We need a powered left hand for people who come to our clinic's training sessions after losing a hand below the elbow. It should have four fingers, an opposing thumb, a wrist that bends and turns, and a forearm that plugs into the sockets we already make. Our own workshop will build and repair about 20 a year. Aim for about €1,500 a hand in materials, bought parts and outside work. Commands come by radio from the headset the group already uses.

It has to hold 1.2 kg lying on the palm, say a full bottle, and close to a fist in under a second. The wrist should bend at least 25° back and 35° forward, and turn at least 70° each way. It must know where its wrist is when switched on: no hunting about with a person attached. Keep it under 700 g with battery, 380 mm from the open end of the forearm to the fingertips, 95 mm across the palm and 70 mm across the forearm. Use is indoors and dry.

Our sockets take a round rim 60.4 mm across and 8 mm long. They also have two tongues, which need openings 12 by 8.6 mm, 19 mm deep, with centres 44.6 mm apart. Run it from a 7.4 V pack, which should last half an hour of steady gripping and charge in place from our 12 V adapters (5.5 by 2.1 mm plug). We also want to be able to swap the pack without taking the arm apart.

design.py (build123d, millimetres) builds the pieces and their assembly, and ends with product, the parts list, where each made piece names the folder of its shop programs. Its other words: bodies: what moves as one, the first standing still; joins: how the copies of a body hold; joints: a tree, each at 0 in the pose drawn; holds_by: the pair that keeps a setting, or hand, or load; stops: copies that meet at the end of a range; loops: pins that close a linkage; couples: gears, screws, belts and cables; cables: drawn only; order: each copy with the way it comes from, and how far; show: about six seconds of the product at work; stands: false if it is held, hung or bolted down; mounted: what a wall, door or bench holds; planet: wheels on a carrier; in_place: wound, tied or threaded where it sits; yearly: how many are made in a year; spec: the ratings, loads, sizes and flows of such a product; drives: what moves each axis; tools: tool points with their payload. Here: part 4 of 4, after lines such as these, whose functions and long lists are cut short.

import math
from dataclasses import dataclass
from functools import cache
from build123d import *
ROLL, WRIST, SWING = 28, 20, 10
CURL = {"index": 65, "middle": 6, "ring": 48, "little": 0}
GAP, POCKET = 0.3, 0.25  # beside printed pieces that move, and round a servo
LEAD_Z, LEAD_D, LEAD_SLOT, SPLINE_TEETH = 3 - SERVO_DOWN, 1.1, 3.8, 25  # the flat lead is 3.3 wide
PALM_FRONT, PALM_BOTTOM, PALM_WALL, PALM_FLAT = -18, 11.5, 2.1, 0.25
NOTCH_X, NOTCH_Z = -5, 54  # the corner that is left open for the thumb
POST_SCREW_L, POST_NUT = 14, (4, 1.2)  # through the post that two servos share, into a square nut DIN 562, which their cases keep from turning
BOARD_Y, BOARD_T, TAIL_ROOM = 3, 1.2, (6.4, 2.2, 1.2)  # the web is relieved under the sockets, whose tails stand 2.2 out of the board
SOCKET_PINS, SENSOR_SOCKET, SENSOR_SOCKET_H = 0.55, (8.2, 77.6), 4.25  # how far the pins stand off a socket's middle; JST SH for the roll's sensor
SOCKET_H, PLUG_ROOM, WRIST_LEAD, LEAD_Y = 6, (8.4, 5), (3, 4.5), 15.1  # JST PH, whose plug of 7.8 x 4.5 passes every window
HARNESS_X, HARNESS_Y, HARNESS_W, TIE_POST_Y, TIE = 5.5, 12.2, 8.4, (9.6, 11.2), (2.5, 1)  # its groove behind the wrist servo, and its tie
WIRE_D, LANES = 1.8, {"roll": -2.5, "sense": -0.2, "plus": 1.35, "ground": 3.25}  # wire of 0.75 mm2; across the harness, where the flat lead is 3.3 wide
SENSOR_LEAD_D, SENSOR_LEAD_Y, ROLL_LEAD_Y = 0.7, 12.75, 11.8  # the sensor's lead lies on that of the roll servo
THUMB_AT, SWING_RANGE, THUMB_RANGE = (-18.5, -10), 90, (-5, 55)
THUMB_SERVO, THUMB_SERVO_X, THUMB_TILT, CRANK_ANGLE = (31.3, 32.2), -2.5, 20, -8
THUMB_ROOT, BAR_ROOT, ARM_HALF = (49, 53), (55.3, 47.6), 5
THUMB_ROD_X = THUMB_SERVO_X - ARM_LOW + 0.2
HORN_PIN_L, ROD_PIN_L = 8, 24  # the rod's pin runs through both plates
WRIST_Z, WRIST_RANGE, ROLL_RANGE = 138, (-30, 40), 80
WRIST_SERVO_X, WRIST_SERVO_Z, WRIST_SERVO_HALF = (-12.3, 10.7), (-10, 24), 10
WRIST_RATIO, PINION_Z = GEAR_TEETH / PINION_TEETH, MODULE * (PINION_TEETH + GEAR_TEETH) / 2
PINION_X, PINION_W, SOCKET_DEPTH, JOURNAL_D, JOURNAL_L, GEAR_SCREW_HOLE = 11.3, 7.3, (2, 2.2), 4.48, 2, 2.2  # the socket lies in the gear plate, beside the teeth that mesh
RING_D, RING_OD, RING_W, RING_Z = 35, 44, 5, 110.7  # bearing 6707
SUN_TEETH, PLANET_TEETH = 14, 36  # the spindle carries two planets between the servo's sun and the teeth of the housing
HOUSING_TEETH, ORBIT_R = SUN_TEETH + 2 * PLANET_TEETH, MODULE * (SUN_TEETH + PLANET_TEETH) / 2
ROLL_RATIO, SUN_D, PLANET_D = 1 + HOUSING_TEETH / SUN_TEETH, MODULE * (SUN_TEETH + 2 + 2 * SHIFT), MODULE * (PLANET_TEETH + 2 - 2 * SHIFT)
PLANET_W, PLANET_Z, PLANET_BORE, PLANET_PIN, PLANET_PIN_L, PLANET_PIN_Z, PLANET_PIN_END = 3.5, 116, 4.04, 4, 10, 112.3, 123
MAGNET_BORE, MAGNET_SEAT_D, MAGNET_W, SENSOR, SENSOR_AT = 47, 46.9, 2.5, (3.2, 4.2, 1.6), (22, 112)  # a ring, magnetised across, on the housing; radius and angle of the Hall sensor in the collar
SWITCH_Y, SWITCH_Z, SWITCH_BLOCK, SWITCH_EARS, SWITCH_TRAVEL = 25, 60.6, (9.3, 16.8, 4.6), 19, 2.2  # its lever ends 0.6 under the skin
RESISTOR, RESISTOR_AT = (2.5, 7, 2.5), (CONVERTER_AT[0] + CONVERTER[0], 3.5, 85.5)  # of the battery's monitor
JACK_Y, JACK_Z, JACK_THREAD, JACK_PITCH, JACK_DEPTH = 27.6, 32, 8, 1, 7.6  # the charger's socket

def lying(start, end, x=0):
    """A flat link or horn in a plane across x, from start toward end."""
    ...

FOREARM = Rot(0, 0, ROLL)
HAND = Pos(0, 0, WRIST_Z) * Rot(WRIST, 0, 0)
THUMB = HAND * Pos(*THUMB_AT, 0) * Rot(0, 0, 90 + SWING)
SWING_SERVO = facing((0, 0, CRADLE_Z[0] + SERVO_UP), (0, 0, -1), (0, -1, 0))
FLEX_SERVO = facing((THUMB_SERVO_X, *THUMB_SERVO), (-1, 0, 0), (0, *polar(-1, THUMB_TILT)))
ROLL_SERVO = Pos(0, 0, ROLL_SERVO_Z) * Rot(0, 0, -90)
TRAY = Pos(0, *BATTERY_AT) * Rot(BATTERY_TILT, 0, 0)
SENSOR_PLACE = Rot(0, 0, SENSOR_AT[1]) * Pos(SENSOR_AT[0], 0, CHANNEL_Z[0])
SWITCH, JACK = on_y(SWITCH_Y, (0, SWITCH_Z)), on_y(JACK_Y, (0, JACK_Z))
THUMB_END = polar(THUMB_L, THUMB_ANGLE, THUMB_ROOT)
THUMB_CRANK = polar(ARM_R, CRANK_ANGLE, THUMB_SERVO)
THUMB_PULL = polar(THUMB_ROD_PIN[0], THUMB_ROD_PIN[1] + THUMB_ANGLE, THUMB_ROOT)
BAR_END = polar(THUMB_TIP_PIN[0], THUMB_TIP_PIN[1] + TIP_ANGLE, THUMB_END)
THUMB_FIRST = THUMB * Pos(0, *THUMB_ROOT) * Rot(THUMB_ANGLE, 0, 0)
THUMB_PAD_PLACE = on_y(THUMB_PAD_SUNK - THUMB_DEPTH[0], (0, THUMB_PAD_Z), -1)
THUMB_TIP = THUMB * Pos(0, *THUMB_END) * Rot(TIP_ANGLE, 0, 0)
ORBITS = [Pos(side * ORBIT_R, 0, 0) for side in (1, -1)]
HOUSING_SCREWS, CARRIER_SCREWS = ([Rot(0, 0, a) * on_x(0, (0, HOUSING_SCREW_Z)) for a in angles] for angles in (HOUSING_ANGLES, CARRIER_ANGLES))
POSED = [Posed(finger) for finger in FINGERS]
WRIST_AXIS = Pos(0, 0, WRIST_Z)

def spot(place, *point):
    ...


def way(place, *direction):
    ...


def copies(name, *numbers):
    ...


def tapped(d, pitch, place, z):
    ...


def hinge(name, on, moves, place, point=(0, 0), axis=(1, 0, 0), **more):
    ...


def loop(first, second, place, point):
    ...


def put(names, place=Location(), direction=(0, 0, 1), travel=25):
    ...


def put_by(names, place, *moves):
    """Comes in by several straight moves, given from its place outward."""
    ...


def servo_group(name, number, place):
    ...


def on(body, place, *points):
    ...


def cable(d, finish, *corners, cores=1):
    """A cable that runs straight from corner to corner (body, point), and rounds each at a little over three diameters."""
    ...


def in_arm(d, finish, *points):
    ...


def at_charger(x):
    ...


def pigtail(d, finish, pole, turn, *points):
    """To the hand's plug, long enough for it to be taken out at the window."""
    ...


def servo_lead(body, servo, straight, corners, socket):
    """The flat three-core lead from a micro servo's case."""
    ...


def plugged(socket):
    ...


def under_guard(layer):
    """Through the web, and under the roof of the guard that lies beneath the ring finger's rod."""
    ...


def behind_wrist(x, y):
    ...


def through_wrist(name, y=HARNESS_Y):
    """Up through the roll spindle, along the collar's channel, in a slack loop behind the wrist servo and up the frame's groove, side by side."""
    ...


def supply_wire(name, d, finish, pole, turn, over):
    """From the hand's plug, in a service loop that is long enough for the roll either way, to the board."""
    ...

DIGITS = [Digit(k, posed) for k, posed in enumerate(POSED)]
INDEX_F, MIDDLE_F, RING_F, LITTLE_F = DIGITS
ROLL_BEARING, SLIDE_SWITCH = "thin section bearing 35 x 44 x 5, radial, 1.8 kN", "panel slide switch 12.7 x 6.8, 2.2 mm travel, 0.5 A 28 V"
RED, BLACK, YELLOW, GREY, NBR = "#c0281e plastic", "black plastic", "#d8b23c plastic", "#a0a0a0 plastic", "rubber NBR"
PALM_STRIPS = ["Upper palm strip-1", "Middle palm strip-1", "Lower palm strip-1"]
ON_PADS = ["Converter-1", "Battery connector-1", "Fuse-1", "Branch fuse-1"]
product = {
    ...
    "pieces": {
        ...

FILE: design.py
        "Post nut": {"bought": "square thin nut M2, steel, DIN 562", "material": "zinc steel", "finish": "zinc steel", "grams": 0.12, "threads": [tapped(2, 0.4, Location(), (0, POST_NUT[1]))]},
        "Roll bearing inner ring": {"bought": ROLL_BEARING, "material": "bearing steel", "finish": "ground steel", "grams": 6},
        "Roll bearing outer ring": {"bought": ROLL_BEARING, "material": "bearing steel", "finish": "ground steel", "grams": 7},
        "Roll bearing balls": {"bought": ROLL_BEARING, "material": "steel balls in a brass cage", "finish": "brass", "grams": 2},
        "Light pipe": {"bought": "headed light pipe 2 x 11", "material": "polycarbonate", "finish": "clear", "grams": 0.1},
        "Cable tie": {"bought": "miniature nylon tie, 2.5 wide, drawn tight round post and harness", "material": "pa6", "finish": "white plastic", "grams": 0.1},
        "Battery connector": {"bought": "XT30 plug and socket, keyed, 15 A", "material": "pa6", "finish": YELLOW, "grams": 2},
        "Hand connector": {"bought": "MR30 three-pole plug and socket, keyed, 15 A", "material": "pa6", "finish": YELLOW, "grams": 2.6},
        "Battery": {"bought": "lithium polymer battery 2S 7.4 V 0.7 Ah, 15 A, with balancing protection board and thermistor", "material": "lithium polymer cell", "finish": "#9a9eb0 plastic", "grams": 36},
        "Battery pad": {"bought": "self-adhesive foam pad 20 x 40 x 1", "material": "foam", "finish": "black rubber", "grams": 0.2},
        "Converter": {"bought": "step-down converter module 7.4 V to 6 V 12 A, with enable input, sleeved", "material": "circuit board", "finish": "black plastic", "grams": 6},
        "Fuse": {"bought": "resettable fuse 7 A 16 V, sleeved", "material": "polymer", "finish": YELLOW, "grams": 1},
        "Branch fuse": {"bought": "resettable fuse 0.5 A 30 V, sleeved", "material": "polymer", "finish": YELLOW, "grams": 0.3},
        "Charger": {"bought": "lithium charger module 2S, 9 to 15 V in, 8.4 V 0.35 A out, with input fuse and reverse diode, sleeved", "material": "circuit board", "finish": "black plastic", "grams": 2},
        "Sense resistor": {"bought": "metal film resistor 100k 0.25 W, sleeved", "material": "ceramic", "finish": "black plastic", "grams": 0.2},
        "Roll magnet": {"bought": "bonded NdFeB encoder ring magnet 49 x 47 x 2.5, magnetised across its diameter", "material": "bonded neodymium", "finish": "black plastic", "grams": 2.3},
        "Roll sensor": {"bought": "linear Hall sensor DRV5055, 3.3 V 4 mA, on a three-core lead with JST SH plug", "material": "epoxy", "finish": "black plastic", "grams": 0.2},
        "Power switch body": {"bought": SLIDE_SWITCH, "material": "zinc steel", "finish": "zinc steel", "grams": 2},
        "Power switch lever": {"bought": SLIDE_SWITCH, "material": "pom", "finish": "black plastic", "grams": 0.3}},
    "bodies": {
        "forearm": ["Forearm back-1"],
        "switch": ["Power switch lever-1"],
        "sun": ["Sun gear-1", "Roll servo output-1", "Sun screw-1"], "planet 1": ["Planet gear-1"], "planet 2": ["Planet gear-2"],
        "collar": ["Collar-1", "Roll spindle-1", "Roll bearing inner ring-1", "Wrist gear-1", "Gear bearing outer ring-1", "Idler bearing outer ring-1", "Harness liner-1", "Roll sensor-1",
                   *copies("Planet pin", 1, 2), *copies("Collar sleeve", 1, 2, 3, 4), *copies("Stop screw", 1, 2), *copies("Collar screw", 1, 2, 3, 4), *copies("Lug screw", 1, 2, 3), "Lug dowel-1", "Stop pin-1"],
        "wrist pinion": ["Wrist servo output-1", "Wrist pinion-1", "Pinion screw-1"],
        "palm": ["Palm frame-1", "Palm shell-1", "Back shell-1", "Controller board-1", "Wrist servo case-1", "Idler stud-1", "Idler bearing inner ring-1", "Idler screw-1",
                 "Gear plate-1", "Gear bearing inner ring-1", "Cable tie-1", "Light pipe-1", *PALM_STRIPS, *copies("Plate screw", 1, 2), *copies("Hood screw", 1, 2),
                 "Thumb base-1", "Swing servo output-1", "Swing servo horn-1", "Thumb bearing outer ring-1", "Crank screw-5", *copies("Cheek screw", 1, 2), *copies("Insert", 7, 8, 9, 10),
                 *copies("Cover screw", 3, 4, 5, 6), *copies("Short tapping screw", 3, 4, 5), *copies("Long tapping screw", 1, 2), "Post screw-1", "Post nut-1", *[name for d in DIGITS for name in d.fixed]],
        **{body: parts for d in DIGITS for body, parts in d.bodies().items()},
        "thumb cradle": ["Thumb cradle-1", "Swing servo case-1", "Thumb servo case-1", "Thumb pivot-1", "Thumb bearing inner ring-1", "Link pin-7", "Ear nut-1", "Ear nut screw-1", *copies("Ear screw", 7, 8)],
        "thumb first": ["Thumb segment-1", "Thumb pad-1", "Rod pin-1", *copies("Thumb joint pin", 1, 2)],
        "thumb tip": ["Thumb tip-1", "Thumb cap-1", "Link pin-8"],
        "thumb bar": ["Thumb bar-1"],
        "thumb rod": ["Thumb rod-1", "Horn pin-1"],
        "thumb crank": ["Thumb servo output-1", "Thumb servo horn-1"]},
    "joins": [
        # The inserts are melted in
        *[[f"Insert-{n}", piece, "press"] for piece, numbers in (("Forearm front-1", (1, 2, 5, 6)), ("Forearm back-1", (3, 4)), ("Palm shell-1", (7, 8, 9, 10))) for n in numbers],
        *[[part, "Forearm back-1", "glue"] for part in ("Battery pad-1", "Charger-1", *ON_PADS)], ["Sense resistor-1", "Converter-1", "glue"], ["Hand connector-1", "Forearm front-1", "snap"],
        ["Roll magnet-1", "Roll housing-1", "glue"], ["Roll sensor-1", "Collar-1", "glue"], ["Harness liner-1", "Roll spindle-1", "glue"], ["Cable tie-1", "Palm frame-1", "tie"],
        *[[strip, "Palm shell-1", "glue"] for strip in PALM_STRIPS], ["Thumb pad-1", "Thumb segment-1", "glue"], ["Thumb cap-1", "Thumb tip-1", "glue"], ["Light pipe-1", "Back shell-1", "glue"],
        *[[pin, "Roll spindle-1", "press"] for pin in copies("Planet pin", 1, 2)], *[[part, "Collar-1", "press"] for part in ("Lug dowel-1", "Stop pin-1", *copies("Collar sleeve", 1, 2, 3, 4))],
        ["Gear bearing outer ring-1", "Wrist gear-1", "press"], ["Idler stud-1", "Palm frame-1", "press"],
        ["Roll bearing inner ring-1", "Roll spindle-1", "press"], ["Roll bearing outer ring-1", "Roll housing-1", "press"],
        ["Idler bearing outer ring-1", "Collar-1", "press"], ["Thumb bearing outer ring-1", "Palm frame-1", "press"],
        ["Thumb pivot-1", "Thumb cradle-1", "press"],
        ["Link pin-7", "Thumb cradle-1", "press"], ["Link pin-8", "Thumb tip-1", "press"], ["Horn pin-1", "Thumb rod-1", "press"],
        *[[pin, "Thumb segment-1", "press"] for pin in ("Rod pin-1", *copies("Thumb joint pin", 1, 2))],
        *[join for d in DIGITS for join in d.joins()]],
    "joints": [
        {"name": "power", "type": "slide", "on": "forearm", "moves": "switch", "at": spot(FOREARM * SWITCH, 0, 0, 0), "axis": way(FOREARM * SWITCH, 1, 0, 0), "range": [-SWITCH_TRAVEL, 0],
         "holds_by": ["Power switch lever-1", "Power switch body-1"]},
        hinge("wrist roll", "forearm", "collar", Pos(0, 0, RING_Z + RING_W / 2), axis=(0, 0, 1), range=[ROLL - ROLL_RANGE, ROLL + ROLL_RANGE]),
        hinge("sun", "forearm", "sun", Pos(0, 0, PLANET_Z), axis=(0, 0, 1)),
        *[hinge(f"planet {n}", "collar", f"planet {n}", at * Pos(0, 0, PLANET_Z + PLANET_W / 2), axis=(0, 0, 1)) for n, at in enumerate(ORBITS, 1)],
        hinge("wrist flexion", "collar", "palm", WRIST_AXIS, range=[end - WRIST for end in WRIST_RANGE]),
        hinge("wrist pinion", "palm", "wrist pinion", HAND * Pos(PINION_X, 0, 0), (0, PINION_Z)),
        *[joint for d in DIGITS for joint in d.joints()],
        hinge("thumb swing", "palm", "thumb cradle", THUMB, (0, NOTCH_Z), (0, 0, 1), range=[-SWING, SWING_RANGE - SWING]),
        # The thumb has its whole range once it is swung in and the index finger is open; else it closes on them, and its servo gives way
        hinge("thumb flexion", "thumb cradle", "thumb first", THUMB, THUMB_ROOT, range=list(THUMB_RANGE), after={"thumb swing": 65, "index knuckle": -CURL["index"]}),
        hinge("thumb end joint", "thumb first", "thumb tip", THUMB, THUMB_END), hinge("thumb bar", "thumb cradle", "thumb bar", THUMB, BAR_ROOT),
        hinge("thumb rod", "thumb first", "thumb rod", THUMB * Pos(THUMB_ROD_X, 0, 0), THUMB_PULL), hinge("thumb crank", "thumb cradle", "thumb crank", THUMB * Pos(THUMB_ROD_X, 0, 0), THUMB_SERVO)],
    "loops": [*[closed for d in DIGITS for closed in d.loops()], loop("thumb bar", "thumb tip", THUMB, BAR_END), loop("thumb rod", "thumb crank", THUMB * Pos(THUMB_ROD_X, 0, 0), THUMB_CRANK)],
    "stops": [{"joint": "wrist roll", "at": ROLL + ROLL_RANGE, "between": ["Stop screw-1", "Servo carrier-1"]},
              {"joint": "wrist roll", "at": ROLL - ROLL_RANGE, "between": ["Stop screw-2", "Servo carrier-1"]},
              *[{"joint": "wrist flexion", "at": end - WRIST, "between": ["Gear plate-1", "Stop pin-1"]} for end in WRIST_RANGE],
              *[{"joint": f"{d.name} knuckle", "at": -CURL[d.name], "between": [d.first, d.seat]} for d in DIGITS],
              {"joint": "thumb flexion", "at": THUMB_RANGE[0], "between": ["Thumb segment-1", "Thumb cradle-1"]}],
    "couples": [{"follows": "wrist pinion", "drive": "wrist flexion", "ratio": WRIST_RATIO, "between": ["Wrist pinion-1", "Wrist gear-1"]},
                *[{"follows": f"planet {n}", "drive": "wrist roll", "ratio": -HOUSING_TEETH / PLANET_TEETH, "between": [f"Planet gear-{n}", "Roll housing-1"], "planet": True} for n in (1, 2)],
                {"follows": "sun", "drive": "wrist roll", "ratio": ROLL_RATIO, "between": ["Sun gear-1", "Planet gear-1"], "planet": True}],
    # Peak is the servo's stall torque through the gears (at 95 %) or through the linkage where its ratio is least; rated is a third of it.
    "drives": [
        {"joint": "wrist roll", "by": ["Roll servo case-1", "Roll servo output-1"], "rated": 1.33, "peak": 4, "speed": 80},
        {"joint": "wrist flexion", "by": ["Wrist servo case-1", "Wrist servo output-1"], "rated": 1.39, "peak": 4.2, "speed": 90},
        *[{"joint": f"{d.name} knuckle", "by": [d.case, d.output], "rated": 0.24, "peak": 0.73, "speed": 220} for d in DIGITS],
        {"joint": "thumb swing", "by": ["Swing servo case-1", "Swing servo output-1"], "rated": 0.19, "peak": 0.59, "speed": 400},
        {"joint": "thumb flexion", "by": ["Thumb servo case-1", "Thumb servo output-1"], "rated": 0.11, "peak": 0.32, "speed": 300}],
    "tools": [{"on": "Palm shell-1", "at": spot(HAND, 0, PALM_FRONT, 98), "payload_kg": 1.2}],  # where a gripped bottle lies on the palm
    # Rails: the battery gives 7.4 V through its connector and the 7 A fuse to the converter, in 0.75 mm2. All thin wires on that rail lie behind the 0.5 A branch fuse: the
    # charger, which takes 9 to 15 V from the socket and gives 8.4 V, 0.35 A, and the switch, which works the converter's enable input and so cuts all drives. The converter's
    # 6 V, 12 A go through the hand's connector and a pair of 0.75 mm2 to the board; a third wire brings the switched battery voltage through 100k at its source, and the
    # lamp in the back of the hand warns from 7 V down. The board's regulator makes 3.3 V, 0.5 A for the radio controller and the roll's Hall sensor, which has its own
    # three-core lead and socket: its voltage follows the sine of the roll, and tells at switch-on which of its 3.2 turns the servo is in. Each servo holds its own driver, encoder and
    # temperature sensor, and has one three-core lead (6 V, ground, bus) to the 2 A socket of its name, behind a resettable fuse of its own: 1.3 A at stall, 1.6 A for the wrist.
    # All eight stalled draw 10.7 A, or 9.1 A from the battery. Holding at rated torque takes a third of the current at a third of the voltage: 0.9 W a servo, 8 W in all.
    "cables": [
        in_arm(WIRE_D, RED, (-15, 5.2, 39.4), (-21.2, 7, 38.6), (-21.2, 8.3, 45)),
        in_arm(WIRE_D, BLACK, (-15, 3.4, 38), (-22.5, 2.4, 37.6), (-22.5, 3.4, 45)),
        in_arm(WIRE_D, RED, (-21.2, 8.3, 65), (-21.4, 8.3, 67)),
        in_arm(WIRE_D, RED, (-20.6, 5.4, 72.5), (-14.8, 3.8, 72.5), (-14.8, 3.8, 79)),
        in_arm(WIRE_D, BLACK, (-21, 3, 65), (-19, 1.6, 69), (-19, 1.6, 79)),
        in_arm(WIRE_D, RED, (-20.2, 12.6, 74), (-18.6, 14.9, 74), (-16.6, 16.4, 74)),
        *[cable(LEAD_D, finish, *on("forearm", FOREARM, (x, JACK_Y - 13, JACK_Z), (x, 11.4, JACK_Z)), *at_charger(x)[1:]) for finish, x in ((RED, -1.2), (BLACK, 1.2))],
        cable(LEAD_D, RED, *at_charger(-7)[::-1], *on("forearm", FOREARM, (-19.4, 15.4, 33), (-18, 16.6, 60), (-15.6, 17.2, 65), (-15.6, 17.2, 68))),
        cable(LEAD_D, BLACK, *at_charger(-9)[::-1], *on("forearm", FOREARM, (-20.4, 13.6, 31.4), (-18, 14.6, 62), (-17.2, 10.6, 72), (-17.2, 10.6, 79))),
        in_arm(LEAD_D, RED, (-13.4, 18.8, 68), (-13.4, 18.8, 65), (-16, 18.6, 58), (-16, 19, 52.4), (0, 19.6, 52.4), (0, 19.6, SWITCH_Z - 0.3)),
        in_arm(LEAD_D, RED, (-14.7, 10.6, 79), (-14.7, 12, 70), (-15, 17.6, 60), (-14.6, 19.4, 53.7), (-4.7, 19.6, 53.7), (-4.7, 19.6, SWITCH_Z - 0.3)),
        in_arm(LEAD_D, YELLOW, (-13.6, 10.6, RESISTOR_AT[2]), (-12.4, 8.8, RESISTOR_AT[2]), (-12.4, 7, RESISTOR_AT[2])),
        pigtail(WIRE_D, BLACK, -3.5, -15.5, (-19.2, -2, 79), (-19.8, -2, 71), (-18.5, -14.5, 72)),
        pigtail(WIRE_D, RED, 0, -16.2, (-16.8, -2, 79), (-17.4, -2, 72.5), (-17, -13.5, 74)),
        pigtail(LEAD_D, YELLOW, 3.5, -15, (-12.4, 0, RESISTOR_AT[2]), (-12.4, -4.5, RESISTOR_AT[2]), (-12.6, -5, 73), (-14.4, -14, 75.5)),
        supply_wire("ground", WIRE_D, BLACK, -3.5, 32.4, 11), supply_wire("plus", WIRE_D, RED, 0, 34.6, 14.4), supply_wire("sense", LEAD_D, YELLOW, 3.5, 36.3, 12),
        servo_lead("forearm", FOREARM * ROLL_SERVO, 4, [*on("forearm", FOREARM, (2, -10.6, 81), (-10, -10.4, 81.5)), *through_wrist("roll", ROLL_LEAD_Y),
                                                       *on("palm", HAND, (HARNESS_X + LANES["roll"], ROLL_LEAD_Y, 33), (6, LEAD_Y, 37.6))], "roll"),
        cable(SENSOR_LEAD_D, BLACK, *on("collar", SENSOR_PLACE, (0, 0, SENSOR[2]), (0, 0, 6)), *on("collar", Location(), (-2.6, 23.6, 132.6)), *behind_wrist(LANES["roll"], SENSOR_LEAD_Y),
              *on("palm", HAND, (HARNESS_X + LANES["roll"], SENSOR_LEAD_Y, 31), (3, LEAD_Y, 36), (4.6, LEAD_Y, 74), (SENSOR_SOCKET[0], LEAD_Y, SENSOR_SOCKET[1]),
                  (SENSOR_SOCKET[0], BOARD_Y + BOARD_T + SENSOR_SOCKET_H, SENSOR_SOCKET[1])), cores=3),
        cable(LEAD_D, BLACK, *on("palm", HAND, (*WRIST_LEAD, WRIST_SERVO_Z[1]), (*WRIST_LEAD, 35.6), (8.4, 10.3, 35.6), (16, 10.3, 35.6), (16, LEAD_Y, 40)), *plugged("wrist"), cores=3),
        servo_lead("palm", POSED[0].servo, 3.7, on("palm", HAND, (1, LEAD_Y, 54.3)), "index"),
        servo_lead("palm", POSED[1].servo, 6.4, on("palm", HAND, (15.4, -3.5, 55), (15.4, LEAD_Y, 55)), "middle"),
        servo_lead("palm", POSED[2].servo, 3.6, on("palm", HAND, (-18.2, LEAD_Y, 56.6), (-1.5, LEAD_Y, 80)), "ring"),
        servo_lead("palm", POSED[3].servo, 4.6, under_guard(2), "little"),
        servo_lead("thumb cradle", THUMB * SWING_SERVO, 3.9, [*on("palm", HAND, (-8.6, -7, 60.4), (-6, -14.6, 60.4), (1.8, -13.5, 57.4)), *under_guard(0)], "swing"),
        servo_lead("thumb cradle", THUMB * FLEX_SERVO, 3.6, [*on("thumb cradle", THUMB, (9, 27, 20.5), (8.6, 21, 25), (8.6, 18, 51.7), (5.4, 2, 51.7)),
                                                           *on("palm", HAND, (-11.5, -4.2, 51.7), (-9, -12, 57), (-0.4, -11.5, 57.2)), *under_guard(1)], "thumb")],
    "order": [
        {"put": ["Forearm back-1"]},
        *[put(f"Insert-{3 + k}", FOREARM * HOUSING_SCREWS[k], travel=10) for k in (0, 1)],
        put(["Power switch body-1", "Power switch lever-1"], FOREARM * SWITCH), put(copies("Short tapping screw", 1, 2), FOREARM * SWITCH),
        put("Battery pad-1", FOREARM * TRAY, (0, -1, 0.5), 50), put("Charge socket-1", FOREARM * JACK, travel=16), put_by("Charger-1", FOREARM * TRAY, (0, 0, -1), (0, -30, 0)),
        put(ON_PADS, FOREARM, (0.1, -1, 0), 45), put("Sense resistor-1", FOREARM, (0.1, -1, 0), 30),
        {"group": "forearm front", "steps": [{"put": ["Forearm front-1"]}, put(copies("Insert", 1, 2), FOREARM, (0, 1, 0), 10),
                                             *[put(f"Insert-{3 + k}", FOREARM * HOUSING_SCREWS[k], travel=10) for k in (2, 3)]]},
        put("@forearm front", FOREARM, (0, -1, 0), 60), put(copies("Cover screw", 1, 2), FOREARM, (0, 1, 0)),
        {"group": "roll servo", "steps": [{"put": ["Roll servo case-1", "Roll servo output-1"]}, put("Servo carrier-1", travel=14), put(copies("Roll ear screw", 1, 2), direction=(0, 0, -1)),
                                          put("Sun gear-1", travel=8), put("Sun screw-1", travel=12)]},
        {"group": "roll joint", "steps": [{"put": ["Roll spindle-1"]}, put("Harness liner-1", travel=14), put(copies("Planet pin", 1, 2)), put(copies("Stop screw", 1, 2), direction=(0, 0, -1)),
                                          put(["Roll bearing inner ring-1", "Roll bearing balls-1", "Roll bearing outer ring-1"]), put("Roll housing-1"), put("Roll magnet-1", travel=8),
                                          put("@roll servo", direction=(0, 0, -1)), *[put(f"Carrier screw-{k + 1}", FOREARM * at, travel=12) for k, at in enumerate(CARRIER_SCREWS)]]},
        put("@roll joint", travel=35), *[put(f"Housing screw-{k + 1}", FOREARM * at, travel=12) for k, at in enumerate(HOUSING_SCREWS)],
        {"group": "collar", "steps": [{"put": ["Collar-1"]}, put(copies("Collar sleeve", 1, 2, 3, 4)), put("Roll sensor-1")]},
        put(copies("Planet gear", 1, 2), travel=12), put("@collar", travel=30), put(copies("Collar screw", 1, 2, 3, 4), travel=35),
        *[servo_group("Finger", d.n, d.posed.servo) for d in DIGITS], *[d.group() for d in DIGITS], servo_group("Swing", 1, THUMB * SWING_SERVO), servo_group("Thumb", 1, THUMB * FLEX_SERVO),
        {"group": "thumb", "steps": [
            {"put": ["Thumb cradle-1"]}, put("@swing servo 1", THUMB * SWING_SERVO, travel=35), put("Ear screw-7", THUMB * SWING_SERVO),
            put("@thumb servo 1", THUMB * FLEX_SERVO, travel=35), put("Ear nut-1", THUMB * FLEX_SERVO, (1, 0, 0), 10), put(["Ear screw-8", "Ear nut screw-1"], THUMB * FLEX_SERVO),
            put("Thumb bar-1", THUMB * lying(BAR_ROOT, BAR_END), (1, 0, 0)), put("Link pin-7", THUMB, (1, 0, 0), 15),
            put("Thumb segment-1", THUMB_FIRST, (0, -1, 0.3)), put("Thumb joint pin-1", THUMB, (1, 0, 0), 20),
            put("Thumb tip-1", THUMB_TIP), put(["Thumb joint pin-2", "Link pin-8"], THUMB, (1, 0, 0), 20), put("Thumb cap-1", THUMB_TIP), put("Thumb pad-1", THUMB_FIRST * THUMB_PAD_PLACE, travel=5),
            put("Thumb rod-1", THUMB * lying(THUMB_CRANK, THUMB_PULL), (0, 1, 0)), put(["Horn pin-1", "Rod pin-1"], THUMB, (-1, 0, 0), ROD_PIN_L + 4),
            put("Thumb base-1", HAND, (0, 0, -1), 12), put("Crank screw-5", HAND, (0, 0, -1), 12)]},
        {"group": "wrist drive", "steps": [
            {"put": ["Wrist servo case-1", "Wrist servo output-1"]}, *[put(names, HAND, (1, 0, 0), 14) for names in ("Wrist pinion-1", "Pinion screw-1", "Gear plate-1", copies("Plate screw", 1, 2))],
            put_by("Wrist gear-1", HAND, (0, 0, -1.5), (14, 0, 0)), put(["Gear bearing inner ring-1", "Gear bearing outer ring-1"], HAND, (1, 0, 0), 10)]},
        {"group": "hand", "steps": [
            {"put": ["Palm frame-1"]}, put("Idler stud-1", HAND, (1, 0, 0), 45), put("@wrist drive", HAND, (0, 0, -1), 40),
            put(copies("Hood screw", 1, 2), HAND, (1, 0, 0), 30), put(copies("Cheek screw", 1, 2), HAND, (-1, 0, 0), 12),
            *[put(d.nut_plate, d.posed.at, travel=12) for d in DIGITS], *LITTLE_F.servo_steps(), *MIDDLE_F.servo_steps(), *LITTLE_F.finger_steps((0, 1, 0)), *MIDDLE_F.finger_steps((0, 0.25, 1)),
            put(["Thumb bearing inner ring-1", "Thumb bearing outer ring-1"], HAND, (0, 0, -1), 10), put("@thumb", THUMB, (0, 1, 0), 40),
            put(copies("Long tapping screw", 1, 2), HAND, (0, 0, -1), 14), put_by("Thumb pivot-1", HAND, (0, 0, 12), (0, -20, 0)), *RING_F.servo_steps(), *INDEX_F.servo_steps(),
            put("Post nut-1", HAND, (0, 1, 0), 12), INDEX_F.shaft_step("Post screw-1", POST_SCREW_L + GAP),
            put("Controller board-1", HAND, (0, 1, 0)), put(copies("Short tapping screw", 3, 4, 5), HAND, (0, 1, 0)),
            {"group": "palm shell", "steps": [{"put": ["Palm shell-1"]}, put(copies("Insert", 7, 8, 9, 10), HAND, (0, 1, 0), 10), put(PALM_STRIPS, HAND, (0, -1, 0), 5)]},
            put("@palm shell", HAND, (0, -1, 0), 30), *RING_F.finger_steps((0, 0.25, 1)), *INDEX_F.finger_steps((0, 0.25, 1))]},
        put("@hand", travel=40), *[put(names, direction=(1, 0, 0), travel=15) for names in (["Lug dowel-1", "Stop pin-1"], copies("Lug screw", 1, 2, 3))],
        put(["Idler bearing inner ring-1", "Idler bearing outer ring-1"], direction=(-1, 0, 0), travel=10), put("Idler screw-1", direction=(-1, 0, 0), travel=20),
        {"put": ["Cable tie-1"], "in_place": "tied"}, put("Back shell-1", HAND, (0, 1, 0), 30), put(copies("Cover screw", 3, 4, 5, 6), HAND, (0, 1, 0)), put("Light pipe-1", HAND, (0, 1, 0), 14),
        put_by("Hand connector-1", FOREARM, (0, 7, 0), (0, 0, -23), (0, -45, 0)),
        {"group": "battery", "steps": [{"put": ["Battery case-1"]}, put("Battery-1", FOREARM * TRAY, (0, 0, -1), 16)]},
        put_by("@battery", FOREARM, (0, -3.4, 4.4), (0, -60, 0)), put(copies("Short tapping screw", 6, 7), FOREARM * TRAY, travel=40)],
    "show": [
        {"move": {"index knuckle": -CURL["index"], "ring knuckle": -CURL["ring"], "middle knuckle": -CURL["middle"], "wrist flexion": -WRIST - 15}, "seconds": 1},
        {"move": {"wrist roll": 70, "thumb swing": 60}, "seconds": 1.4},
        {"move": {**{f"{name} knuckle": 40 - curl for name, curl in CURL.items()}, "thumb flexion": 18, "wrist flexion": 10}, "seconds": 1},
        {"move": {"wrist roll": -20, "thumb swing": 0, "thumb flexion": 0}, "seconds": 1.8},
        {"move": {**{f"{name} knuckle": 68 - curl for name, curl in CURL.items()}, "wrist flexion": -WRIST}, "seconds": 0.9},
        {"move": {**{f"{name} knuckle": 0 for name in CURL}, "wrist roll": 0, "wrist flexion": 0}, "seconds": 1}],
    "stands": False,
    "mounted": ["Forearm back-1", "Forearm front-1"],
    "spec": {"grams": 520, "volts": 7.4},
}
